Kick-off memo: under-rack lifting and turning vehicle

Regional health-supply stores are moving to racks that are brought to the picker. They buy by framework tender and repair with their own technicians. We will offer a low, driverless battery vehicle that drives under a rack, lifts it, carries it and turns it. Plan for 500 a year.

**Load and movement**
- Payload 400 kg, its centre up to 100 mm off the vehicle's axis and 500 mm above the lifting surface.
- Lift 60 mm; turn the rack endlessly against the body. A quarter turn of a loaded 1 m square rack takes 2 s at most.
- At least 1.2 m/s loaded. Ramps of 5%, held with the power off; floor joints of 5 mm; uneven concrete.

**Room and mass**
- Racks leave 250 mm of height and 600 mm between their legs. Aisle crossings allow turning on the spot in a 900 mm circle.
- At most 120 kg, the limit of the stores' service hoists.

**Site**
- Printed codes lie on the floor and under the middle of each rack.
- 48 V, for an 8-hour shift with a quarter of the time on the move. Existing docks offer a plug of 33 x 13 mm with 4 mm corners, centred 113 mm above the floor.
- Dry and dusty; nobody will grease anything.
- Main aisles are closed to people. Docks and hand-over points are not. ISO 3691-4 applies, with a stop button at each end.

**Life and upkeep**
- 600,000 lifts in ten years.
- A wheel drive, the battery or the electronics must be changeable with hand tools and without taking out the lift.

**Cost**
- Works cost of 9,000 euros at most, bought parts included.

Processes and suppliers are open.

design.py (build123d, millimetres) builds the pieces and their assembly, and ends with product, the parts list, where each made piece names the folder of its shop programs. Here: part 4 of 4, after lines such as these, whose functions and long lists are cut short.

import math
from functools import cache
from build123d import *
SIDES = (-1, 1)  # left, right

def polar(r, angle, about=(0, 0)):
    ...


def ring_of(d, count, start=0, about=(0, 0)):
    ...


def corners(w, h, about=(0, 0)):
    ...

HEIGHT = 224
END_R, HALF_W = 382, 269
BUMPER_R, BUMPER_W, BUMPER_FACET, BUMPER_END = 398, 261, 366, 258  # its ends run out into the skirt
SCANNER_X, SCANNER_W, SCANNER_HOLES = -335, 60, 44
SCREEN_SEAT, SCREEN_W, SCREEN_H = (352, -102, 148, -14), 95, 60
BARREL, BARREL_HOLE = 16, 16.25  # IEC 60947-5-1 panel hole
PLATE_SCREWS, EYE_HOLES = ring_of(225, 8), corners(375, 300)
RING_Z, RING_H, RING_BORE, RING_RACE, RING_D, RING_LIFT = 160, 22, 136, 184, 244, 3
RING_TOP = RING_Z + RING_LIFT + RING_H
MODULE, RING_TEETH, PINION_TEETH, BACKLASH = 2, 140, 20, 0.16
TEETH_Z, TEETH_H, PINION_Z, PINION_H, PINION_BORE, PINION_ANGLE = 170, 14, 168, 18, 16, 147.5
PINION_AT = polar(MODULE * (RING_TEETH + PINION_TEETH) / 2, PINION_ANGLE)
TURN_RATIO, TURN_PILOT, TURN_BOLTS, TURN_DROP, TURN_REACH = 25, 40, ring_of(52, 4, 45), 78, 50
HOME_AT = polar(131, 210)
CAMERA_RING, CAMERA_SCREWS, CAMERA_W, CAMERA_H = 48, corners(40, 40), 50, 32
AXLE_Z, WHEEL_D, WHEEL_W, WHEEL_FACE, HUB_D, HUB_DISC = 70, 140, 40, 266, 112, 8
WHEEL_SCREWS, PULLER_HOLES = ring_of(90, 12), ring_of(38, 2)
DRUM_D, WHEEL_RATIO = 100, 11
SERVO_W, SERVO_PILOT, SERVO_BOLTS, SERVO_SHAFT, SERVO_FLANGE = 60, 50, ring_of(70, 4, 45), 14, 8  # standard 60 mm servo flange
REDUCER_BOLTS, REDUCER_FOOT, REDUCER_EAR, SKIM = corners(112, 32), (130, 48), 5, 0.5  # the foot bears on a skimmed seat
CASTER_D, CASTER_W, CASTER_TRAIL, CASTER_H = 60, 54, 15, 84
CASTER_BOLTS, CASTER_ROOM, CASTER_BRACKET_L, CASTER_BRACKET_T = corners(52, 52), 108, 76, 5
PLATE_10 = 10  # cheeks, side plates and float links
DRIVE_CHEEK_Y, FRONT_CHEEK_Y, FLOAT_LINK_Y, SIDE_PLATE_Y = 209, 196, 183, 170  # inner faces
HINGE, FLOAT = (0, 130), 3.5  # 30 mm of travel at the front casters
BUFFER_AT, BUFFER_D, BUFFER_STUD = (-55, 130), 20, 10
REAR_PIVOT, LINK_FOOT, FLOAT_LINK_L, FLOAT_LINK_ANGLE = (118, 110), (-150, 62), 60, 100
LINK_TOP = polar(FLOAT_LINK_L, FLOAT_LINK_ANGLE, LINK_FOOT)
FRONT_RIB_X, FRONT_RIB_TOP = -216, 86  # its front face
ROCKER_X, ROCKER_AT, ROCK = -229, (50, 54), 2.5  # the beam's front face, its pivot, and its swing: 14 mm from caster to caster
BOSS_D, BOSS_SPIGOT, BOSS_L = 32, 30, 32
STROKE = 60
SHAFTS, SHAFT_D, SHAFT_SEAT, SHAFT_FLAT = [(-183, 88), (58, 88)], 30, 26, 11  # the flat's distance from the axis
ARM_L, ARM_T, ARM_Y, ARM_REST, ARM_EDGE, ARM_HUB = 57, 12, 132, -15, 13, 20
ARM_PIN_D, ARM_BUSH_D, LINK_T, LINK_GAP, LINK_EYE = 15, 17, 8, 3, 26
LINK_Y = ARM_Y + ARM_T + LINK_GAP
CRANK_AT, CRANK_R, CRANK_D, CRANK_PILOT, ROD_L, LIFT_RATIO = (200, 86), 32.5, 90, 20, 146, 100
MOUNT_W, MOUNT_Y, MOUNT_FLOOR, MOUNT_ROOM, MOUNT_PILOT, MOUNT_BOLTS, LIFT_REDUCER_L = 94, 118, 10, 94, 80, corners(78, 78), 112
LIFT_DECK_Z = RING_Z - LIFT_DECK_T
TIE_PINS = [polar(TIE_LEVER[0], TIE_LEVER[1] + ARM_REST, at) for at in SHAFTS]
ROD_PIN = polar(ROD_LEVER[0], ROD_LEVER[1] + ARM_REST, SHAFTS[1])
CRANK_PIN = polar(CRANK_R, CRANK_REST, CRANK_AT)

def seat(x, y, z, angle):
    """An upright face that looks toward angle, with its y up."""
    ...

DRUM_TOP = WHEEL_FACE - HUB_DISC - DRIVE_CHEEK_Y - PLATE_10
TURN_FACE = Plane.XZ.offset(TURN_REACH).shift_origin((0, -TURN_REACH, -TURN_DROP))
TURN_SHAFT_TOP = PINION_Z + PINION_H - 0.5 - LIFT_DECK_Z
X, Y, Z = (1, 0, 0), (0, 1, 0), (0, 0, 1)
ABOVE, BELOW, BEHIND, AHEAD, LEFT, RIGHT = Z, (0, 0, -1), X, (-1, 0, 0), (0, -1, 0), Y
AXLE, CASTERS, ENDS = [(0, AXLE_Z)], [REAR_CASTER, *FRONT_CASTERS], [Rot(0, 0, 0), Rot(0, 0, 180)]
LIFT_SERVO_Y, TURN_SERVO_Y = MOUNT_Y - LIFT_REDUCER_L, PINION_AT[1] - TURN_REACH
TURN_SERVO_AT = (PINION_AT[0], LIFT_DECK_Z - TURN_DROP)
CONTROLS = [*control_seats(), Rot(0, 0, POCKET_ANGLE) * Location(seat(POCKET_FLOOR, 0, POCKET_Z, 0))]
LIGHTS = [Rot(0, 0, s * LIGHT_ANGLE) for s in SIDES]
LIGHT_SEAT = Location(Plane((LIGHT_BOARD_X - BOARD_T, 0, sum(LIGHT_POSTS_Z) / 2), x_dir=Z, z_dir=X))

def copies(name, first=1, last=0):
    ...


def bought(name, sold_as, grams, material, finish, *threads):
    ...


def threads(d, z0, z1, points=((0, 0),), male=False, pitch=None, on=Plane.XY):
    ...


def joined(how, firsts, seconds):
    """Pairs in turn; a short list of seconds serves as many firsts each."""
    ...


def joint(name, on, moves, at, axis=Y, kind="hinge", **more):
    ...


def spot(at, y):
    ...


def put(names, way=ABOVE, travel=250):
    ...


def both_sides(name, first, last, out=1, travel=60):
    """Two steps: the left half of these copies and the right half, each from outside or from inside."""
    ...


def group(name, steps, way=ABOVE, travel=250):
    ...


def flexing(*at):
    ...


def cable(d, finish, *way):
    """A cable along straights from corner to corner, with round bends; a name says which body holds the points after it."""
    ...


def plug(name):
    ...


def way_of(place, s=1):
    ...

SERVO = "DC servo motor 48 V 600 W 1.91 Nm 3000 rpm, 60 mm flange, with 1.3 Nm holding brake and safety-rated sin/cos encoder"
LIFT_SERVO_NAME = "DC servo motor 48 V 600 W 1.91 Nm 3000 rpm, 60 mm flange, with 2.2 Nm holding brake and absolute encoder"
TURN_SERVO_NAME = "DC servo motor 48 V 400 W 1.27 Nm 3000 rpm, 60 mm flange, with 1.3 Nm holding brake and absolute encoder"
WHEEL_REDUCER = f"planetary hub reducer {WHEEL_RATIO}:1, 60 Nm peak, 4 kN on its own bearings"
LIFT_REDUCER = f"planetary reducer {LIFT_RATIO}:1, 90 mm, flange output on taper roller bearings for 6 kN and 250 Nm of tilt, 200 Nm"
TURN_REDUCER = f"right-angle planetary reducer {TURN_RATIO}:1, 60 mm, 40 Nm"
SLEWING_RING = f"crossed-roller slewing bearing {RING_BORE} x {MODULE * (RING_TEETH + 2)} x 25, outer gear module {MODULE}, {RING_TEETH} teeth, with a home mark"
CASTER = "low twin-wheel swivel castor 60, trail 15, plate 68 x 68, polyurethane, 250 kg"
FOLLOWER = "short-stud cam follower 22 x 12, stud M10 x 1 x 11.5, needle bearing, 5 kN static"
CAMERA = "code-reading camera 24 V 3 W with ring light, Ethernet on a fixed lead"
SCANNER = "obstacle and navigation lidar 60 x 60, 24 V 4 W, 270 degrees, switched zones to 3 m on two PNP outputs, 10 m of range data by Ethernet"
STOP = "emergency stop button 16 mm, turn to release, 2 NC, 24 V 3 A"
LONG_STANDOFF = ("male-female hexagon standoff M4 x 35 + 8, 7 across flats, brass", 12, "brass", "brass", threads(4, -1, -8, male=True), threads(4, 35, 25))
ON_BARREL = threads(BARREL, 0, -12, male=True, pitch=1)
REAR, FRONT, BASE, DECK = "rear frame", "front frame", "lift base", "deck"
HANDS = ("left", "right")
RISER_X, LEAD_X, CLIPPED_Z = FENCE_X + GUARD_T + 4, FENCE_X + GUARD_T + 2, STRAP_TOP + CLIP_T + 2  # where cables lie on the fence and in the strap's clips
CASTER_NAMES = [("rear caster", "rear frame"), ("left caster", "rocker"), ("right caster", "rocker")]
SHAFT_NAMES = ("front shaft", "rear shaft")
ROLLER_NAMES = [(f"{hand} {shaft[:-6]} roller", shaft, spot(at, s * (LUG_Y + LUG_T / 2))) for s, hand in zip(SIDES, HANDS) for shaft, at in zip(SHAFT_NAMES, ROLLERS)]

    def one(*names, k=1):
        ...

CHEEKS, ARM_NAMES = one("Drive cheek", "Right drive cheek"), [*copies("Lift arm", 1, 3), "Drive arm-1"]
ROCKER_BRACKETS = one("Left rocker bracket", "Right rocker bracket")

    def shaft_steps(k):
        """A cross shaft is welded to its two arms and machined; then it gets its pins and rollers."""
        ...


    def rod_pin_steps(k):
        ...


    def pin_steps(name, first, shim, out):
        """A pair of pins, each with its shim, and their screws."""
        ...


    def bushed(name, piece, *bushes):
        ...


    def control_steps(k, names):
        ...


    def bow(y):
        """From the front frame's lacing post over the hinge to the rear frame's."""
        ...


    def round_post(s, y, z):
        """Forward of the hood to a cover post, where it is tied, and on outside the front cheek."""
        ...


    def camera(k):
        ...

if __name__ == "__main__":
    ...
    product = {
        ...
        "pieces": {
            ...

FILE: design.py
            **bought("Cup washer", "countersunk cup washer M4, 16 x 3, stainless", 3, "stainless steel 304", "stainless steel"),
            **bought("Buffer", "stop pin 20 x 13 with a polyurethane sleeve on a steel core, stud M10", 28, "steel", "black plastic", threads(BUFFER_STUD, 0, 0.5 - PLATE_10, male=True)),
            **bought("Sensor nut", "thin panel nut M8x1, hexagon 13, 4 thick, brass", 3.5, "brass", "nickel", threads(8, 0, 4, pitch=1)),
            **bought("Panel nut", "thin panel nut M16x1, hexagon 19, 2.5 thick, brass", 2.6, "brass", "nickel", threads(BARREL, 0, 2.5, pitch=1)),
            **bought("Hood standoff", *LONG_STANDOFF), **bought("Lacing post", *LONG_STANDOFF),
            **bought("Deck standoff", "hexagon spacer M4 x 15, tapped through, 7 across flats, brass", 3.8, "brass", "brass", threads(4, 0, 15)),
            **bought("Board standoff", "male-female hexagon standoff M3 x 8 + 4, 5.5 across flats, brass", 1.7, "brass", "brass", threads(3, -0.5, -4, male=True), threads(3, 8, 2)),
            **bought("Servo case", SERVO, 1840, "aluminium", "black paint"), **bought("Servo shaft", SERVO, 360, "steel", "bright steel"),
            **bought("Lift servo case", LIFT_SERVO_NAME, 1840, "aluminium", "black paint"), **bought("Lift servo shaft", LIFT_SERVO_NAME, 360, "steel", "bright steel"),
            **bought("Turn servo case", TURN_SERVO_NAME, 1400, "aluminium", "black paint"), **bought("Turn servo shaft", TURN_SERVO_NAME, 350, "steel", "bright steel"),
            **bought("Wheel reducer case", WHEEL_REDUCER, 1050, "steel", "blackened steel", threads(5, -PLATE_10, 11 - PLATE_10, SERVO_BOLTS)),
            **bought("Wheel reducer drum", WHEEL_REDUCER, 1100, "steel", "blackened steel", threads(4, DRUM_TOP, DRUM_TOP - 11, WHEEL_SCREWS)),
            **bought("Wheel reducer input", WHEEL_REDUCER, 110, "steel", "bright steel"),
            **bought("Lift reducer case", LIFT_REDUCER, 2900, "steel", "blackened steel", threads(8, 0, -14, MOUNT_BOLTS), threads(5, -LIFT_REDUCER_L, 11 - LIFT_REDUCER_L, SERVO_BOLTS)),
            **bought("Lift reducer flange", LIFT_REDUCER, 850, "steel", "bright steel", threads(6, ARM_Y - MOUNT_Y, ARM_Y - MOUNT_Y - 13, ring_of(50, 8))),
            **bought("Lift reducer input", LIFT_REDUCER, 280, "steel", "bright steel"),
            **bought("Turn reducer case", TURN_REDUCER, 1450, "aluminium and steel", "aluminium", threads(5, 0, -11, TURN_BOLTS), threads(5, 0, -11, SERVO_BOLTS, on=TURN_FACE)),
            **bought("Turn reducer shaft", TURN_REDUCER, 350, "steel", "bright steel", threads(5, TURN_SHAFT_TOP, TURN_SHAFT_TOP - 13)),
            **bought("Turn reducer input", TURN_REDUCER, 100, "steel", "bright steel"),
            **bought("Slewing inner ring", SLEWING_RING, 2100, "bearing steel", "ground steel"),
            **bought("Slewing gear ring", SLEWING_RING, 4600, "bearing steel", "ground steel", threads(8, RING_TOP - RING_Z, RING_LIFT, PLATE_SCREWS)),
            **bought("Caster plate", CASTER, 370, "steel", "zinc steel", threads(6, CASTER_H, CASTER_H - 8, CASTER_BOLTS)), **bought("Caster fork", CASTER, 230, "steel", "zinc steel"),
            **bought("Caster wheel", CASTER, 110, "polyurethane on steel", "#b80d12 plastic"),
            **bought("Follower stud", FOLLOWER, 22, "bearing steel", "ground steel", threads(10, 0, 0.5 - ARM_T, male=True, pitch=1)), **bought("Follower roller", FOLLOWER, 23, "bearing steel", "ground steel"),
            **bought("Camera body", CAMERA, 150, "aluminium", "#77787b aluminium", threads(3, 0, -8, CAMERA_SCREWS), threads(3, -CAMERA_H, 8 - CAMERA_H, CAMERA_SCREWS)),
            **bought("Camera lens", CAMERA, 2, "glass", "#e6e6ea plastic"), **bought("Camera light", CAMERA, 3, "PC", "white plastic"), **bought("Camera bezel", CAMERA, 5, "aluminium", "#d49a2a aluminium"),
            **bought("Scanner base", SCANNER, 100, "aluminium", "black paint", threads(3, 0, 8, corners(SCANNER_HOLES, SCANNER_HOLES))), **bought("Scanner head", SCANNER, 60, "PC", "black plastic"),
            **bought("Proximity sensor", "inductive proximity sensor M8 x 1, 24 V PNP, 2 mm", 15, "stainless steel", "stainless steel", threads(8, 0, 28, male=True, pitch=1)),
            **bought("Battery", "LiFePO4 battery pack 48 V 16 Ah, 60 A, with protection, manager and thermistor", 6800, "steel case", "#23406e paint"),
            **bought("Main fuse", "bolt-down fuse 58 V 60 A in its holder", 60, "PA6", "black plastic"),
            **bought("Minus bar", "insulated terminal bar 100 A, five M5 studs", 70, "PA6 and brass", "black plastic"),
            **bought("Contactor", "sealed DC contactor 100 A, coil 24 V 3 W", 150, "PA6", "black plastic"),
            **bought("Converter", "DC/DC converter 48 V to 24 V 150 W, isolated, fused, with remote on", 220, "aluminium", "aluminium"),
            **bought("Servo driver", "dual-axis DC servo driver 48 V, 2 x 16 A, 45 A peak, CANopen, soft start, brake outputs, safe stop 1, safe torque off, and both encoders' signals passed on to a monitor socket", 300, "aluminium", "#1d1d1f aluminium"),
            **bought("Computer", "fanless navigation computer 24 V 15 W with inertial sensor, Ethernet switch and CAN", 450, "aluminium", "#77787b aluminium"),
            **bought("Safety relay", "safety controller 24 V 3 W with plug-in terminals: inputs for two stop buttons, two 8k2 edges, two zone signals and two sin/cos encoders, delayed outputs, manual reset", 230, "PA6", "yellow plastic"),
            **bought("Wireless client", "wireless LAN client 24 V 4 W with two antennas", 110, "aluminium", "black paint"),
            **bought("Speaker", "boxed speaker 8 ohm 5 W", 80, "ABS", "black plastic"),
            **bought("Screen", "touch screen 4.3 inch 24 V 2 W, serial", 110, "glass", "#a9abaf plastic"),
            **bought("Power button", "latching lit push button 16 mm, 48 V 3 A", 18, "stainless steel", "#c9ccd6 aluminium", ON_BARREL),
            **bought("Push button", "push button 16 mm, 24 V 3 A", 14, "PA6", "#8a8a8a plastic", ON_BARREL),
            **bought("Sounder", "panel sounder 16 mm, 24 V 20 mA", 14, "PA6", "#8a8a8a plastic", ON_BARREL),
            **bought("Stop button", STOP, 18, "PA6", "#8a8a8a plastic", ON_BARREL), **bought("Stop head", STOP, 6, "PA6", "#c8403c plastic"),
            **bought("Range sensor", "twin-eyed ultrasonic range sensor 24 V 0.5 W, CAN", 20, "ABS", "#d8d8da plastic", ON_BARREL),
            **bought("Charging socket", "docking socket, 2 power contacts 60 V 40 A and 4 signal contacts", 70, "PA6 and brass", "#2c2c2e plastic"),
            **bought("Contact strip", "self-adhesive pressure-sensitive switching strip 10 x 2.5, normally open, 24 V, with 8k2 end resistor", 24, "TPE", "black rubber"),
        },
        "bodies": {
            "rear frame": ["Rear pan-1"],
            "front frame": [
                *one("Front pan", "Front rib", "Rocker boss", "Front cover", "Stop pocket", "Battery", "Battery strap", "Battery pad", "Scanner base", "Scanner head", "Main fuse", "Speaker"),
                *one("Skirt", "Bumper", "Contact strip", "Stop button", "Stop head", k=2), *copies("Pivot bush", 9, 10), "Buffer-3", *copies("Lead clip", 3, 4),
                *(c for name in ("Front cheek", "Strap screw", "Strap clip screw", "Cover post", "Post screw", "Deck standoff", "Standoff screw", "Cup washer") for c in copies(name, 1, 2)),
                *copies("Pivot pin", 1, 4), *copies("Pin shim", 1, 4), *copies("Pin screw", 1, 12), *copies("Scanner screw", 1, 4), *copies("Unit screw", 11, 14), *copies("Skirt screw", 5, 8),
                *copies("Cover screw", 5, 8), *copies("Deck screw", 1, 4), *copies("Lacing post", 3, 4), "Panel nut-9"],
            "rocker": [*one("Rocker beam", "Rocker pin", "Rocker circlip"), *ROCKER_BRACKETS, *copies("Rocker screw", 1, 3), *copies("Caster plate", 2, 3), *copies("Front caster screw", 1, 8)],
            "lift base": [
                *one("Side plate", "Drive side plate", "Gear mount", "Lift reducer case", "Short mount screw", "Lift servo case"), *copies("Servo screw", 1, 4), *copies("Mount screw", 1, 3), *copies("Pivot bush", 7, 8),
                *copies("Pivot pin", 5, 6), *copies("Pin shim", 5, 6), *copies("Pin screw", 13, 18), *copies("Shaft bush", 1, 4), *copies("Cross beam", 1, 2), *copies("Beam screw", 1, 8), *copies("Beam dowel", 1, 8),
                *copies("Guide housing", 1, 4), *copies("Housing screw", 1, 16), *copies("Linear bush", 1, 4), "Cable guard-1", *copies("Guard screw", 1, 2), *one("Cable clip", "Lead clip", k=2),
                *copies("Guard clip screw", 1, 2), "Cable fence-1", *copies("Fence screw", 1, 4), *copies("Proximity sensor", 1, 2), *copies("Sensor nut", 1, 4)],
            "deck": [
                *one("Lift deck", "Turn reducer case", "Turn servo case", "Slewing inner ring", "Well", "Hood", "Cable clip", "Lead clip"), *camera(1), "Proximity sensor-3", *copies("Sensor nut", 5, 6), *copies("Servo screw", 5, 8),
                *(c for name in ("Roller lug", "Guide post", "Guide screw", "Turn reducer screw", "Well screw", "Camera screw", "Hood standoff", "Hood screw") for c in copies(name, 1, 4)),
                *copies("Lug screw", 1, 8), *copies("Ring screw", 1, 8), *copies("Deck clip screw", 1, 2)],
            "plate": [*one("Slewing gear ring", "Neck", "Top plate", "Window", "Pad"), *copies("Plate screw", 1, 8), *copies("Cap", 1, 12)],
            "pinion": one("Pinion", "Turn reducer shaft", "Pinion key", "Pinion washer", "Pinion screw"),
            "turn rotor": one("Turn servo shaft", "Turn reducer input"),
            "crank": [*one("Crank", "Lift reducer flange"), *one("Rod pin", "Rod pin screw", k=2), "Circlip-6", *copies("Crank screw", 1, 7)],
            "lift rotor": one("Lift servo shaft", "Lift reducer input"),
            "rod": ["Lift rod-1", *copies("Link bush", 5, 6)],
            **{name: [f"Cross shaft-{k}", *(c for n in (k, k + 2) for c in (ARM_NAMES[n - 1], *one("Follower stud", "Arm pin", "Circlip", k=n))), *([*one("Rod pin", "Rod pin screw"), "Circlip-5"] if k == 2 else [])]
               for k, name in enumerate(SHAFT_NAMES, 1)},
            **{name: copies("Follower roller", k) for k, (name, _, _) in enumerate(ROLLER_NAMES, 1)},
            **{f"{hand} tie": [f"Tie link-{k}", *copies("Link bush", 2 * k - 1, 2 * k)] for k, hand in enumerate(HANDS, 1)},
            **{f"{hand} float link": [f"Float link-{k}", f"Pivot bush-{k + 2}", f"Pivot bush-{k + 4}"] for k, hand in enumerate(HANDS, 1)},
            **{f"{hand} wheel": [*one("Wheel hub", "Tyre", "Wheel reducer drum", k=k), *copies("Wheel screw", 12 * k - 11, 12 * k)] for k, hand in enumerate(HANDS, 1)},
            **{f"{hand} rotor": one("Servo shaft", "Wheel reducer input", k=k) for k, hand in enumerate(HANDS, 1)},
            **{name: copies("Caster fork", k) for k, (name, _) in enumerate(CASTER_NAMES, 1)},
            **{f"{name} {hand} wheel": copies("Caster wheel", 2 * k + n) for k, (name, _) in enumerate(CASTER_NAMES) for n, hand in enumerate(HANDS, 1)},
        },
        "joins": [
            *joined("weld", [*CHEEKS, *one("Caster bracket", "Axle rib", "Caster rib", "Caster gusset")], ["Rear pan-1"]),
            *joined("weld", [*CHEEKS, CHEEKS[1], "Caster bracket-1", CHEEKS[0], "Caster bracket-1"], one("Axle rib", "Caster rib", "Caster gusset")),
            *joined("weld", [*copies("Front cheek", 1, 2), "Front rib-1"], ["Front pan-1"]), *joined("weld", [*copies("Front cheek", 1, 2), "Rocker boss-1"], ["Front rib-1"]),
            *joined("weld", ROCKER_BRACKETS, ["Rocker beam-1"]), *joined("weld", ARM_NAMES, 2 * copies("Cross shaft", 1, 2)),
            *joined("press", copies("Pivot bush", 1, 10), [*CHEEKS, *2 * copies("Float link", 1, 2), "Side plate-1", "Drive side plate-1", *2 * ["Rocker boss-1"]]),
            *joined("press", copies("Shaft bush", 1, 4), one("Side plate", "Drive side plate")), *joined("press", copies("Link bush", 1, 6), [*copies("Tie link", 1, 2), "Lift rod-1"]),
            *joined("press", copies("Linear bush", 1, 4), copies("Guide housing", 1, 4)), *joined("press", copies("Beam dowel", 1, 8), 2 * copies("Cross beam", 1, 2)),
            *joined("press", copies("Arm pin", 1, 4) + copies("Rod pin", 1, 2), [*ARM_NAMES, "Drive arm-1", "Crank-1"]),
            *joined("snap", [*copies("Circlip", 1, 6), "Rocker circlip-1"], [*copies("Arm pin", 1, 4), *copies("Rod pin", 1, 2), "Rocker pin-1"]), *joined("overmould", copies("Tyre", 1, 2), copies("Wheel hub", 1, 2)),
            *joined("glue", one("Pad", "Window"), ["Top plate-1"]), *joined("press", copies("Cap", 1, 12), ["Pad-1"]), ["Battery pad-1", "Battery strap-1", "glue"], *joined("glue", copies("Edge guard", 1, 2), ["Tray-1"]),
            *joined("glue", ["Screen-1", *copies("Light lens", 1, 2)], ["Rear panel-1"]), ["Stop pocket-1", "Front cover-1", "glue"], *joined("glue", one("Seam strip", "Right seam strip"), ["Rear cover-1"]),
            *joined("glue", copies("Contact strip", 1, 2), copies("Skirt", 1, 2)), *joined("glue", copies("Bumper", 1, 2), copies("Skirt", 1, 2)),
        ],
        "joints": [
            *(joint(f"{hand} wheel", "rear frame", f"{hand} wheel", (0, s * (WHEEL_FACE - WHEEL_W / 2), AXLE_Z)) for s, hand in zip(SIDES, HANDS)),
            *(joint(f"{hand} rotor", "rear frame", f"{hand} rotor", (0, s * DRIVE_CHEEK_Y, AXLE_Z)) for s, hand in zip(SIDES, HANDS)),
            joint("float", "rear frame", "front frame", spot(HINGE, 0), range=[-FLOAT, FLOAT], holds_by="load"),
            joint("rocker", "front frame", "rocker", (FRONT_RIB_X + BOSS_L / 2, *ROCKER_AT), X, range=[-ROCK, ROCK], holds_by="load"),
            joint("rear pivot", "rear frame", "lift base", spot(REAR_PIVOT, 0)),
            *(joint(f"{hand} float link", "front frame", f"{hand} float link", spot(LINK_TOP, s * (FLOAT_LINK_Y + 5))) for s, hand in zip(SIDES, HANDS)),
            joint("lift", "lift base", "deck", (0, 0, RING_Z), Z, "slide", range=[0, STROKE]),
            joint("turn", "deck", "plate", (0, 0, RING_Z + RING_H / 2), Z),
            joint("pinion", "deck", "pinion", (*PINION_AT, LIFT_DECK_Z), Z),
            joint("turn rotor", "deck", "turn rotor", spot(TURN_SERVO_AT, TURN_SERVO_Y)),
            *(joint(name, "lift base", name, spot(at, 0)) for name, at in zip(SHAFT_NAMES, SHAFTS)),
            *(joint(name, shaft, name, at) for name, shaft, at in ROLLER_NAMES),
            *(joint(f"{hand} tie", "front shaft", f"{hand} tie", spot(TIE_PINS[0], s * (LINK_Y + LINK_T / 2))) for s, hand in zip(SIDES, HANDS)),
            joint("crank", "lift base", "crank", spot(CRANK_AT, MOUNT_Y)),
            joint("lift rotor", "lift base", "lift rotor", spot(CRANK_AT, LIFT_SERVO_Y)),
            joint("rod", "crank", "rod", spot(CRANK_PIN, LINK_Y + LINK_T / 2)),
            *(joint(name, frame, name, (*at, CASTER_H - 15), Z) for (name, frame), at in zip(CASTER_NAMES, CASTERS)),
            *(joint(f"{name} {hand} wheel", name, f"{name} {hand} wheel", (x + CASTER_TRAIL, y + s * CASTER_W / 4, CASTER_D / 2)) for (name, _), (x, y) in zip(CASTER_NAMES, CASTERS) for s, hand in zip(SIDES, HANDS)),
        ],
        "stops": [
            *({"joint": "rocker", "at": s * ROCK, "between": ["Rocker beam-1", "Buffer-3"]} for s in SIDES),
            *({"joint": "float", "at": s * FLOAT, "between": ["Front cheek-1", "Buffer-1"]} for s in SIDES),
        ],
        "loops": [
            *({"between": [f"{hand} float link", "lift base"], "at": spot(LINK_FOOT, s * (FLOAT_LINK_Y + 5)), "axis": Y} for s, hand in zip(SIDES, HANDS)),
            *({"between": [f"{hand} tie", "rear shaft"], "at": spot(TIE_PINS[1], s * (LINK_Y + LINK_T / 2)), "axis": Y} for s, hand in zip(SIDES, HANDS)),
            {"between": ["rod", "rear shaft"], "at": spot(ROD_PIN, LINK_Y + LINK_T / 2), "axis": Y},
            *({"between": ["deck", name], "type": "slot", "along": X, "at": at, "axis": Y} for name, _, at in ROLLER_NAMES),
        ],
        "couples": [
            *({"follows": f"{hand} rotor", "drive": f"{hand} wheel", "ratio": -WHEEL_RATIO, "between": one("Wheel reducer input", "Wheel reducer drum", k=k), "unit": True} for k, hand in enumerate(HANDS, 1)),
            {"follows": "lift rotor", "drive": "crank", "ratio": LIFT_RATIO, "between": one("Lift reducer input", "Lift reducer flange"), "unit": True},
            {"follows": "pinion", "drive": "turn", "ratio": -RING_TEETH / PINION_TEETH, "between": one("Pinion", "Slewing gear ring")},
            {"follows": "turn rotor", "drive": "pinion", "ratio": TURN_RATIO, "between": one("Turn reducer input", "Turn reducer shaft"), "unit": True},
        ],
        # Wheels: 400 kg speeding up on a 5% slope asks 18.4 Nm of each, and 13 Nm at a steady speed; 3000 rpm is 2.0 m/s.
        #   The load's centre lies at most 100 mm off the axis and 500 mm above the plate. With the casters trailing, the wheel away from it keeps 290 N at rest, 215 N on the climb and 250 N in a stop.
        #   To hold a line that wheel gives a third of the thrust, which takes a grip of 0.6 on the climb and 0.7 in a stop. With a load so far out, a start uphill is made at 0.1 m/s2.
        #   Stops are ramped at 1 m/s2, and the current limit holds their force to 500 N, so that downhill they give 0.5 m/s2. The rear caster keeps 45 N at least, and the float stays put.
        #   The wheels' brakes give 410 N: less than that limit, and more than the 245 N of the slope.
        # Lift: the rated load asks 126 Nm of the crank's 172 at half stroke and 26 Nm at either end. The rod never bears more than the load itself, 4.2 kN.
        #   The crank turns 161 degrees. Its dead centres, under 1 mm beyond the stroke, bound the travel: there is no stop to crush, and the rollers' tracks run on.
        #   The driver's current limit follows the crank's angle, and holds the deck's force to the 6 kN of the reducer's bearings.
        # Turn: 175:1 gives 103 degrees a second. The ring's screw holes have the play to set the backlash. The brake holds 227 Nm at the plate.
        "drives": [
            *({"joint": f"{hand} wheel", "by": one("Servo case", "Servo shaft", k=k), "rated": 19, "peak": 57, "speed": 1630, "brake": True} for k, hand in enumerate(HANDS, 1)),
            {"joint": "lift", "by": one("Lift servo case", "Lift servo shaft"), "rated": 5100, "peak": 6000, "speed": 27, "brake": True},
            {"joint": "turn", "by": one("Turn servo case", "Turn servo shaft"), "rated": 190, "peak": 260, "speed": 100, "brake": True},
        ],
        "tools": [{"on": "Pad-1", "at": [0, 0, HEIGHT], "payload_kg": 400}],
        "carries": [{"on": ["Pad-1"], "newtons": 3924}],
        "rolls": {"along": AHEAD, "wheels": [*([f"{hand} wheel", f"Tyre-{k}"] for k, hand in enumerate(HANDS, 1)),
                                             *([f"{name} {hand} wheel", f"Caster wheel-{2 * k + n}"] for k, (name, _) in enumerate(CASTER_NAMES) for n, hand in enumerate(HANDS, 1))]},
        # 48 V: battery (16 Ah, 60 A), 60 A fuse, main contactor, then 6 mm2 cores to both drivers and the converter; all minus cores meet on the minus bar.
        #   The charge contactor joins the docking socket (16 A) to the fuse. The converter hangs before the main contactor; the power button starts it.
        # 24 V, 6 A from the converter, through the board's 5 A fuse: computer (which feeds scanner, cameras, screen, wireless client and speaker),
        #   the drivers' logic and brakes, safety controller, lights, sounder, coils and sensors. 5 V, 1 A: made on the board, for its controller and CAN.
        #   A signal contact of the socket feeds this rail too, through a 4 A fuse and a diode: with a flat battery, the dock or a hand charger closes the charge contactor and frees the brakes.
        # Motors: driver 1 runs the wheels, driver 2 lift and turn (16 A each, 45 A peak). One hybrid cable a motor carries phases (1.5 mm2), encoder and brake.
        # Inputs of the board: two lift sensors, turn home, the docking signal, the safety controller's state, range sensors and the battery's manager on CAN, a service button,
        #   and a button that has the drivers lift the wheels' brakes while it is held, so that the robot can be pushed.
        # The safety controller reads both stop buttons, both switching strips, the scanner's two zone outputs and, by a cable from driver 1, both wheels' encoders.
        #   It has the drivers ramp all four axes down (safe stop 1); then it drops their torque and the main contactor, and the brakes close at rest. It starts again only on its reset button.
        #   The scanner is an obstacle lidar with no safety rating: the rated guards are the buttons, the strips and the speed limit, so the robot runs at speed only in an area closed to people.
        #   The scanner's zone grows with the speed, to 3 m: a stop takes 2.3 m from 2 m/s, and 2.5 m laden and downhill from 1.5 m/s.
        #   Backward, at the dock and among people the limit is 0.04 m/s. With 0.15 s to react, that is a stop of 7 mm, in the 9 mm that the bumper gives with its rib folded.
        # Cables from the front frame run out to the cover posts, pass the hood 50 mm off, and cross the float hinge in a bow from lacing post to lacing post
        # The deck's three cables are clipped at both ends of their loops, and the scanner's on the strap. The others are tied to posts, cable guard, fence and each other; the ties are left out
        "cables": [
            cable(7, "orange", REAR, (0, -53, 109), (0, -22, 109), BASE, (30, -22, 114), (86, -22, 114), (RISER_X, -22, 106), (RISER_X, -22, 164), (RISER_X, 54, 164), REAR, (197, 54, 164)),  # left wheel motor
            cable(7, "orange", REAR, (0, 53, 109), (0, 22, 109), BASE, (30, 22, 114), (RISER_X, 22, 117.5), (RISER_X, 90, 117.5), (RISER_X, 90, 164), REAR, (197, 90, 164)),  # right wheel motor
            cable(7, "orange", DECK, (-135, -79, 109), (-135, -62, 109), (-135, -42, 141.8), flexing(-135, 66, 141.8), BASE, (24, 37.5, 115.2), (86, 37.5, 115.2), (RISER_X, 37.5, 106),
                  (RISER_X, 37.5, 164), (RISER_X, 186, 164), REAR, (197, 186, 164)),  # turn motor
            cable(7, "orange", REAR, (200, -124, 125), (200, -112, 125), (173, -84, 138), (173, 92, 138), (173, 116, 164), (173, 150, 164), (197, 150, 164)),  # lift motor
            cable(5, "red", FRONT, (-262, 100, 144), (-262, 234, 144), (-182, 228, 144), (-182, 228, 58)),  # battery plus to fuse
            cable(5, "red", FRONT, (-138, 228, 58), (-138, 228, 150), *bow(228), (172, 228, 138), (172, 192, 138), (277, 192, 138), (277, 122, 138), (277, 122, 80)),  # fuse to main contactor
            cable(5, "black", FRONT, (-272, 100, 144), (-272, 206, 144), *round_post(1, 240, 150), *bow(240), (182, 240, 138), (182, 240, 50)),  # battery minus
            cable(5, "red", REAR, (277, 122, 80), (277, 122, 98), (277, 155, 98), (277, 155, 80)),  # main contactor to charge contactor
            cable(5, "red", REAR, (277, 175, 80), (277, 175, 114), (277, 12, 114), (327, 12, 114)),  # charge contactor to socket
            cable(5, "black", REAR, (206, 240, 50), (206, 240, 114), (254, 240, 114), (254, -12, 114), (327, -12, 114)),  # socket, minus
            cable(5, "red", REAR, (277, 102, 80), (277, 102, 118), (316, 102, 118), (316, 138, 118), (316, 138, 162), (316, 84, 162), (289, 84, 162)),  # wheel driver, plus
            cable(5, "red", REAR, (277, 102, 80), (277, 102, 110), (318, 102, 110), (318, 102, 162), (318, 144, 162), (289, 144, 162)),  # lift and turn driver, plus
            cable(5, "black", REAR, (230, 240, 50), (230, 240, 108), (230, 196, 108), (326, 196, 108), (326, 76, 108), (326, 76, 162), (289, 76, 162)),  # wheel driver, minus
            cable(5, "black", REAR, (218, 240, 50), (218, 240, 118), (218, 196, 118), (308, 196, 118), (308, 196, 162), (289, 196, 162)),  # lift and turn driver, minus
            cable(4, "red", REAR, (277, 122, 80), (277, 122, 98), (277, 84, 98), (308, 84, 98), (308, -164, 98), (308, -164, 162), (286, -164, 162)),  # converter, plus
            cable(4, "black", REAR, (194, 240, 50), (194, 240, 154), (194, -170, 154), (194, -170, 190), (300, -170, 190), (300, -170, 162), (286, -170, 162)),  # converter, minus
            cable(4, "grey", REAR, (286, -192, 162), (306, -192, 162), (306, -128, 162), (306, -128, 190), (224, -128, 190), plug("supply")),  # 24 V to the board
            cable(4, "yellow", REAR, (306, 126, 172.5), (293, 122, 172.5), (293, 122, 132), (304, 116, 118), (304, 116, 105)),  # rear stop button
            cable(4, "grey", REAR, (321, 99, 172), (314, 97, 172), (294, 97, 172), (294, 97, 144), (294, -75, 144), (322, -75, 144), (322, -75, 186), (278, -75, 186), plug("sounder")),  # sounder
            cable(3, "grey", REAR, (329, 111, 136), (323, 109, 136), (298, 109, 136), (298, 109, 182), (278, 109, 182), (278, -86, 182), plug("brake release")),  # brake release button
            cable(3, "grey", REAR, (336, 85, 136), (329, 83, 136), (298, 83, 136), (298, -97, 136), (298, -97, 180), (278, -97, 180), plug("service")),  # service button
            cable(3, "grey", REAR, (322, 136, 136), (316, 134, 136), (284, 134, 136), (284, 114, 136), (304, 114, 136), (304, 150, 136), (304, 150, 105)),  # reset button
            cable(3, "grey", REAR, (343, 59, 136), (336, 58, 136), (304, 58, 136), (304, -178, 136), (304, -178, 162), (286, -178, 162)),  # power button
            cable(4, "grey", REAR, (354, -76, 101), (347, -75, 101), (292, -75, 101), (292, -130, 101), (292, -130, 186), (256, -130, 186), plug("left range")),  # left range sensor
            cable(4, "grey", REAR, (354, 76, 101), (347, 75, 101), (310, 75, 101), (310, -42, 101), (310, -42, 186), (264, -42, 186), plug("right range")),  # right range sensor
            cable(4, "grey", REAR, (314, -183, 113), (307, -179, 113), (288, -179, 113), (288, -119, 113), (316, -119, 113), (316, -119, 186), (278, -119, 186), plug("left light")),  # left light
            cable(4, "grey", REAR, (314, 183, 113), (307, 179, 113), (278, 179, 113), (278, 179, 142), (306, 179, 142), (306, -53, 142), (306, -53, 184), (278, -53, 184), plug("right light")),  # right light
            cable(4, "grey", REAR, (347, -72, 134), (341, -70, 134), (324, -70, 134), (324, -28, 134), (296, -28, 134), (296, -28, 105)),  # screen

            cable(4, "grey", REAR, (327, 0, 114), (312, 0, 114), (312, 0, 192), (278, 0, 192), (278, -108, 192), plug("dock")),  # docking signals and wake-up supply
            cable(4, "purple", REAR, plug("drivers"), (216, -42, 192), (216, 46, 192), (304, 46, 192), (304, 46, 162), (289, 46, 162)),  # 24 V and CAN to the wheel driver
            cable(4, "purple", REAR, (289, 54, 162), (304, 54, 162), (304, 188, 162), (289, 188, 162)),  # on to the other driver, with safe stop and safe torque off
            cable(4, "yellow", REAR, (304, 160, 105), (304, 160, 134), (304, 208, 134), (304, 208, 162), (304, 180, 162), (289, 180, 162)),  # safe stop and safe torque off
            cable(5, "yellow", REAR, (289, 96, 162), (311, 96, 162), (311, 96, 105)),  # both wheels' encoder signals, from their driver to the safety controller
            cable(4, "purple", REAR, plug("computer"), (248, -42, 192), (248, 34, 192), (296, 34, 192), (296, 34, 105)),  # 24 V and CAN to the computer
            cable(3, "grey", REAR, plug("relay"), (232, -42, 180), (232, 22, 180), (232, 22, 158), (304, 22, 158), (304, 96, 158), (304, 96, 105)),  # 24 V and state of the safety controller
            cable(3, "yellow", REAR, (304, 104, 105), (304, 104, 118), (304, 132, 118), (266, 132, 118), (266, 112, 118), (266, 112, 77)),  # main contactor coil
            cable(3, "grey", REAR, plug("charge coil"), (278, -64, 180), (302, -64, 180), (302, -64, 140), (266, -64, 140), (266, 165, 140), (266, 165, 77)),  # charge contactor coil
            cable(3, "yellow", REAR, (374, 0, 39.5), (350, 0, 39.5), (350, 96, 39.5), (350, 96, 116), (318, 96, 116), (318, 96, 105)),  # rear contact strip
            cable(4, "blue", REAR, (285, -16, 158), (324, -16, 158), (324, -16, 126), (324, 26, 126), (296, 26, 126), (296, 26, 105)),  # wireless client
            cable(4, "blue", REAR, (-31, 0, 84), (-45, 0, 84), (-45, 0, 112), BASE, (30, 0, 112), REAR, (162, 0, 112), (162, 0, 142), (162, 42, 142), (296, 42, 142), (296, 42, 105)),  # floor camera
            cable(4, "blue", DECK, (-31, 0, 144.8), flexing(-100, 0, 144.8), BASE, flexing(-100, -68, 130), (24, -38, 112.2), REAR, (164, -38, 112.2), (164, -38, 84), (164, 8, 84), (164, 8, 124), (296, 8, 124),
                  (296, -20, 124), (296, -20, 105)),  # upward camera
            cable(3, "grey", DECK, (*HOME_AT, 138.5), (*HOME_AT, 124), (-130, -50, 124), (-130, -34, 141.8), flexing(-130, 44, 141.8), BASE, (24, 32.5, 115.2), (LEAD_X, 32.5, 115.2), (LEAD_X, 32.5, 169),
                  (LEAD_X, -65, 169), REAR, (202, -65, 180), plug("turn home")),  # turn home sensor
            cable(3, "grey", BASE, (74, -189, 115), (74, -200, 115), REAR, (74, -200, 143), (74, -231, 143), (172, -231, 143), (172, -231, 180), (172, -79, 180), (202, -79, 180), plug("lift down")),  # lift down sensor
            cable(3, "grey", BASE, (39, -189, 114), (39, -200, 114), REAR, (39, -200, 154), (70, -225, 143), (166, -225, 143), (166, -225, 180), (166, -93, 180), (202, -93, 180), plug("lift up")),  # lift up sensor
            cable(4, "blue", FRONT, (-315, -35, 149), (-315, -50, 149), (-324, -80, CLIPPED_Z), (-324, -140, CLIPPED_Z), *round_post(-1, 222, CLIPPED_Z), *bow(-222), (188, -222, 138), (188, 50, 138), (296, 50, 138),
                  (296, 50, 105)),  # scanner's range data
            cable(4, "yellow", FRONT, (-315, 35, 149), (-315, 50, 149), (-324, 80, CLIPPED_Z), (-324, 140, CLIPPED_Z), *round_post(1, 234, 139), *bow(234), (184, 234, 138), (184, 198, 138), (304, 198, 138),
                  (304, 142, 138), (304, 142, 105)),  # scanner's supply and zone outputs
            cable(3, "purple", FRONT, (-267, -96, 142), (-267, -206, 142), *round_post(-1, 234, 150), *bow(-234), (178, -234, 138), (178, -234, 180), (178, -107, 180), (202, -107, 180), plug("battery")),  # battery manager
            cable(4, "yellow", FRONT, (-297, -161, 125), (-285, -154.5, 125), (-268, -168, 132), (-268, -206, 136), *round_post(-1, 240, 140), *bow(-240), (260, -240, 138), (260, -240, 100), (260, 96, 100),
                  (260, 96, 128), (304, 96, 128), (304, 124, 128), (304, 124, 105)),  # front stop button
            cable(3, "grey", FRONT, (-140, -228, 80), (-140, -228, 150), *bow(-228), (216, -228, 138), (216, -228, 118), (236, -228, 118), (236, 58, 118), (296, 58, 118), (296, 58, 105)),  # speaker
            cable(3, "yellow", FRONT, (-374, 0, 39.5), (-364, 0, 39.5), (-364, 34, 39.5), (-364, 34, 150), (-328, 34, 150), (-324, 80, 150), (-324, 140, 150), *round_post(1, 222, 135), *bow(222),
                  (150, 222, 138), (164, 222, 130), (186, 222, 130), (186, 192, 130), (254, 192, 130), (254, 134, 130), (304, 134, 130), (304, 134, 105)),  # front contact strip
        ],
        # Service: the rear cover slides off the electrics, and the front cover lifts off the battery with the lift raised or the plate off.
        #   The tray lifts off after its four screws. Each wheel drive drops out whole through the belly plate's opening; with hood and tray off, the lift comes out by its four pins.
        "order": [
            {"put": ["Rear pan-1"]}, put([*CHEEKS, "Caster bracket-1"]), put(one("Axle rib", "Caster rib", "Caster gusset")), *both_sides("Pivot bush", 1, 2, -1),
            *(step for k, s in enumerate(SIDES, 1) for step in (
                {"group": f"wheel drive {k}", "steps": [{"put": one("Wheel reducer case", "Wheel reducer drum", "Wheel reducer input", k=k)}, put(one("Servo case", "Servo shaft", k=k), (0, -s, 0), 60),
                                                        put(copies("Wheel servo screw", 4 * k - 3, 4 * k), (0, -s, 0), 180)]},
                {"put": [f"@wheel drive {k}"], "path": [[0, 2 * SKIM * s, 0], [0, 0, -150]]})), *both_sides("Wheel reducer screw", 1, 8),
            *group("front frame", [
                {"put": ["Front pan-1"]}, put(copies("Front cheek", 1, 2)), *group("front rib", [{"put": ["Front rib-1"]}, put(["Rocker boss-1"], BEHIND, 30)]),
                put(["Pivot bush-9", "Buffer-3"], AHEAD, 30), put(["Pivot bush-10"], BEHIND, 30),
                *group("rocker", [{"put": ["Rocker beam-1"]}, put(ROCKER_BRACKETS, AHEAD, 30), put(["Rocker pin-1"], AHEAD, 70), put(copies("Rocker screw", 1, 3), AHEAD, 30)], AHEAD, 70),
                put(["Rocker circlip-1"], BEHIND, 30)], AHEAD),
            *pin_steps("Pivot pin", 1, 1, -1), *both_sides("Buffer", 1, 2, -1),
            *both_sides("Lacing post", 1, 2), *both_sides("Wheel arch", 1, 2, 1, 80), *both_sides("Arch screw", 1, 8),
            *(step for k, s in enumerate(SIDES, 1) for step in group(f"wheel {k}", [{"put": copies("Wheel hub", k)}, {"put": copies("Tyre", k), "in_place": "poured"}], (0, s, 0), 80)), *both_sides("Wheel screw", 1, 24),
            *(put([*one("Caster plate", "Caster fork", k=k), *copies("Caster wheel", 2 * k - 1, 2 * k)], BELOW, 120) for k in (1, 2, 3)), put(copies("Caster screw", 1, 4) + copies("Front caster screw", 1, 8)),
            *group("lift", [  # built up on its left side plate, which lies flat
                bushed("left side", "Side plate-1", (copies("Shaft bush", 1, 2), RIGHT), (["Pivot bush-7"], LEFT), (["Pin shim-5"], RIGHT), (["Pivot pin-5"], RIGHT), (copies("Pin screw", 13, 15), RIGHT),
                       (copies("Proximity sensor", 1, 2), LEFT), (copies("Sensor nut", 1, 2), LEFT), (copies("Sensor nut", 3, 4), RIGHT)), {"put": ["@left side"]},
                *(step for k in (1, 2) for step in group(f"beam {k}", [{"put": copies("Cross beam", k)}, put(copies("Beam dowel", 2 * k - 1, 2 * k), LEFT, 30),
                                                                      put(copies("Beam dowel", 2 * k + 3, 2 * k + 4), RIGHT, 30)], RIGHT, 60)),
                put(copies("Beam screw", 1, 4), LEFT, 60),
                {"group": "linkage", "steps": [
                    {"group": "front shaft", "steps": shaft_steps(1)}, {"put": ["@front shaft"]}, *group("rear shaft", shaft_steps(2)),
                    *(step for k, s in enumerate(SIDES, 1) for step in (bushed(f"tie {k}", f"Tie link-{k}", (copies("Link bush", 2 * k - 1, 2 * k), (0, -s, 0))), put([f"@tie {k}"], (0, s, 0), 50))),
                    bushed("rod", "Lift rod-1", (copies("Link bush", 5, 6), LEFT)), put(["@rod"], RIGHT, 50), put(copies("Circlip", 1, 2), LEFT, 30), put(copies("Circlip", 3, 5), RIGHT, 30)]},
                put(["@linkage"], RIGHT, 400),
                bushed("right side", "Drive side plate-1", (copies("Shaft bush", 3, 4), LEFT), (["Pivot bush-8"], RIGHT), (["Pin shim-6"], LEFT), (["Pivot pin-6"], LEFT), (copies("Pin screw", 16, 18), LEFT)),
                put(["@right side"], RIGHT, 60), put(copies("Beam screw", 5, 8), RIGHT, 60),
                *(step for k in range(1, 5) for step in group(f"guide {k}", [{"put": copies("Guide housing", k)}, put(copies("Linear bush", k))])), put(copies("Housing screw", 1, 16), BELOW, 60),
                put(["Cable guard-1"]), put(copies("Guard screw", 1, 2)), put(one("Cable clip", "Lead clip", k=2)), put(copies("Guard clip screw", 1, 2)),
                *(step for k, s in enumerate(SIDES, 1) for step in (
                    bushed(f"float link {k}", f"Float link-{k}", ([f"Pivot bush-{k + 2}"], (0, s, 0)), ([f"Pivot bush-{k + 4}"], (0, -s, 0))), put([f"@float link {k}"], (0, s, 0), 40))),
                {"group": "deck", "steps": [
                    {"put": ["Lift deck-1"]}, put(copies("Roller lug", 1, 4), BELOW, 40), put(copies("Lug screw", 1, 8)),
                    put(one("Cable clip", "Lead clip"), BELOW, 40), put(copies("Deck clip screw", 1, 2), BELOW, 40)]},
                {"put": ["@deck"], "path": [[40, 0, 0], [0, 0, 200]]},  # the lugs slide onto the rollers
                put(copies("Guide post", 1, 4), BELOW, 150), put(copies("Guide screw", 1, 4)), put(["Proximity sensor-3"]), put(["Sensor nut-5"], BELOW, 150), put(["Sensor nut-6"]),
                *group("turn drive", [{"put": one("Turn reducer case", "Turn reducer shaft", "Turn reducer input")}, put(one("Turn servo case", "Turn servo shaft"), LEFT, 60),
                                      put(copies("Servo screw", 5, 8), LEFT, 160), put(["Pinion key-1"], (*polar(1, PINION_ANGLE + 180), 0), 40)], BELOW, 170),
                put(copies("Turn reducer screw", 1, 4)), put(one("Slewing inner ring", "Slewing gear ring")), put(copies("Ring screw", 1, 8)), put(["Pinion-1"]), put(["Pinion washer-1"]), put(["Pinion screw-1"]),
                *group("well", [{"put": ["Well-1"]}, put(camera(1), BELOW, 60), put(copies("Camera screw", 1, 4))]), put(copies("Well screw", 1, 4)), put(copies("Hood standoff", 1, 4)),
                {"group": "lift drive", "steps": [
                    {"put": one("Lift reducer case", "Lift reducer flange", "Lift reducer input")}, put(one("Lift servo case", "Lift servo shaft"), LEFT, 60), put(copies("Servo screw", 1, 4), LEFT, 180),
                    put(["Gear mount-1"], RIGHT, 80), put(["Short mount screw-1"], RIGHT, 80), *group("crank", [{"put": ["Crank-1"]}, *rod_pin_steps(2)], RIGHT, 80), put(copies("Crank screw", 1, 7), RIGHT, 80)]},
                {"put": ["@lift drive"], "path": [[0, -14, 0], [150, 0, 0]]},  # the crank's pin enters the rod, then the mount's spigots their seats
                put(copies("Mount screw", 1, 3), RIGHT, 100), put(["Circlip-6"], RIGHT, 40), put(["Cable fence-1"]), *both_sides("Fence screw", 1, 4)]),
            *pin_steps("Long pivot pin", 1, 7, 1), *pin_steps("Pivot pin", 3, 3, 1), *both_sides("Lacing post", 3, 4),
            put(one("Computer", "Safety relay", "Main fuse", "Speaker", "Minus bar")), put(copies("Unit screw", 1, 4) + copies("Unit screw", 9, 14)),
            *group("socket", [{"put": ["Socket bracket-1"]}, put(["Charging socket-1"], AHEAD, 60), put(["Funnel-1"], BEHIND, 60), put(copies("Socket screw", 1, 2), AHEAD, 40)]),
            put(copies("Panel bracket", 1, 2)), put(copies("Bracket screw", 1, 4)),
            *group("panel", [
                {"put": ["Rear panel-1"]}, put(["Screen-1"], way_of(Location(seat(*SCREEN_SEAT)), -1), 60),
                *(step for k, name in [*enumerate(["Power button-1", *copies("Push button", 1, 3), "Sounder-1"]), *enumerate(copies("Range sensor", 1, 2), 6)] for step in control_steps(k, [name])),
                *control_steps(5, one("Stop button", "Stop head")),
                *(step for k, light in enumerate(LIGHTS, 1) for step in (
                    put(copies("Light lens", k), way_of(light * LIGHT_SEAT), 40), put(copies("Light board", k), way_of(light * LIGHT_SEAT, -1), 40), put(copies("Light screw", 2 * k - 1, 2 * k), way_of(light * LIGHT_SEAT, -1), 30))),
            ], BEHIND, 150), put(copies("Panel screw", 1, 4), AHEAD, 30), put(copies("Contactor", 1, 2)), put(copies("Unit screw", 5, 8)),
            {"group": "tray", "steps": [
                {"put": ["Tray-1"]}, *both_sides("Edge guard", 1, 2), put([*copies("Servo driver", 1, 2), *one("Wireless client", "Converter")]), put(copies("Tray unit screw", 1, 8)), put(copies("Board standoff", 1, 4)),
                put(["IO board-1"]), put(copies("Board screw", 1, 4))]}, {"put": ["@tray"], "path": [[-20, 0, 0], [0, 0, 250]]},
            *both_sides("Tray screw", 1, 4),
            *group("belly", [{"put": ["Belly plate-1"]}, *group("floor camera", [{"put": ["Camera bracket-1"]}, put(camera(2), BELOW, 100), put(copies("Camera screw", 5, 8))]),
                             put(copies("Camera bracket screw", 1, 2))], BELOW, 120), put(copies("Belly screw", 1, 4), BELOW, 40),
            put(["Battery-1"]),
            *group("strap", [{"put": ["Battery strap-1"]}, put(one("Scanner base", "Scanner head")), put(copies("Scanner screw", 1, 4), BELOW, 80), put(["Battery pad-1"], BELOW, 80), put(copies("Deck standoff", 1, 2)),
                             put(copies("Standoff screw", 1, 2), BELOW, 80), put(copies("Lead clip", 3, 4)), put(copies("Strap clip screw", 1, 2))]),
            put(copies("Strap screw", 1, 2)), put(copies("Cover post", 1, 2)), put(copies("Deck screw", 1, 2), BELOW, 40),
            *(step for k, way in enumerate((BEHIND, AHEAD), 1) for step in group(f"skirt {k}", [{"put": copies("Skirt", k)}, put(copies("Contact strip", k), way, 100), put(copies("Bumper", k), way, 150)], way, 350)),
            *both_sides("Skirt screw", 1, 4), *both_sides("Skirt screw", 5, 8),
            *group("front cover", [{"put": ["Front cover-1"]}, *group("front stop", [{"put": ["Stop pocket-1"]}, *control_steps(8, one("Stop button", "Stop head", k=2))], way_of(CONTROLS[8], -1), 100)]),
            *both_sides("Cover screw", 5, 8), put(copies("Cup washer", 1, 2)), put(copies("Deck screw", 3, 4)), put(copies("Post screw", 1, 2)),
            put(["Hood-1"]), put(copies("Hood screw", 1, 4)), put(["Neck-1"]),
            *group("plate", [{"put": ["Top plate-1"]}, put(["Window-1"]), put(["Pad-1"])]), put(copies("Plate screw", 1, 8)), put(copies("Cap", 1, 12)),
            *group("rear cover", [{"put": ["Rear cover-1"]}, put(one("Seam strip", "Right seam strip"), BELOW, 40)], BEHIND, 420), *both_sides("Cover screw", 1, 4),  # it slides off over the panel, with the plate on
        ],
        "show": [
            {"move": {"roll": 400}, "seconds": 1.5}, {"move": {"lift": STROKE}, "seconds": 2.2}, {"move": {"turn": 180}, "seconds": 1.8},
            {"move": {"roll": 0}, "seconds": 1.5}, {"move": {"lift": 0}, "seconds": 2.2},
        ],
        "spec": {"size": [2 * BUMPER_R, 2 * HALF_W, HEIGHT], "grams": 98000, "volts": 48, "run_hours": 8, "loads": [  # a palm on each stop button, docking, and a knock at each end
            *({"on": f"Stop head-{k}", "newtons": 200, "way": way_of(place, -1)} for k, place in enumerate((CONTROLS[5], CONTROLS[8]), 1)),
            {"on": "Charging socket-1", "newtons": 150, "way": AHEAD}, *({"on": f"Skirt-{k}", "newtons": 500, "way": way} for k, way in enumerate((AHEAD, BEHIND), 1))]},
    }
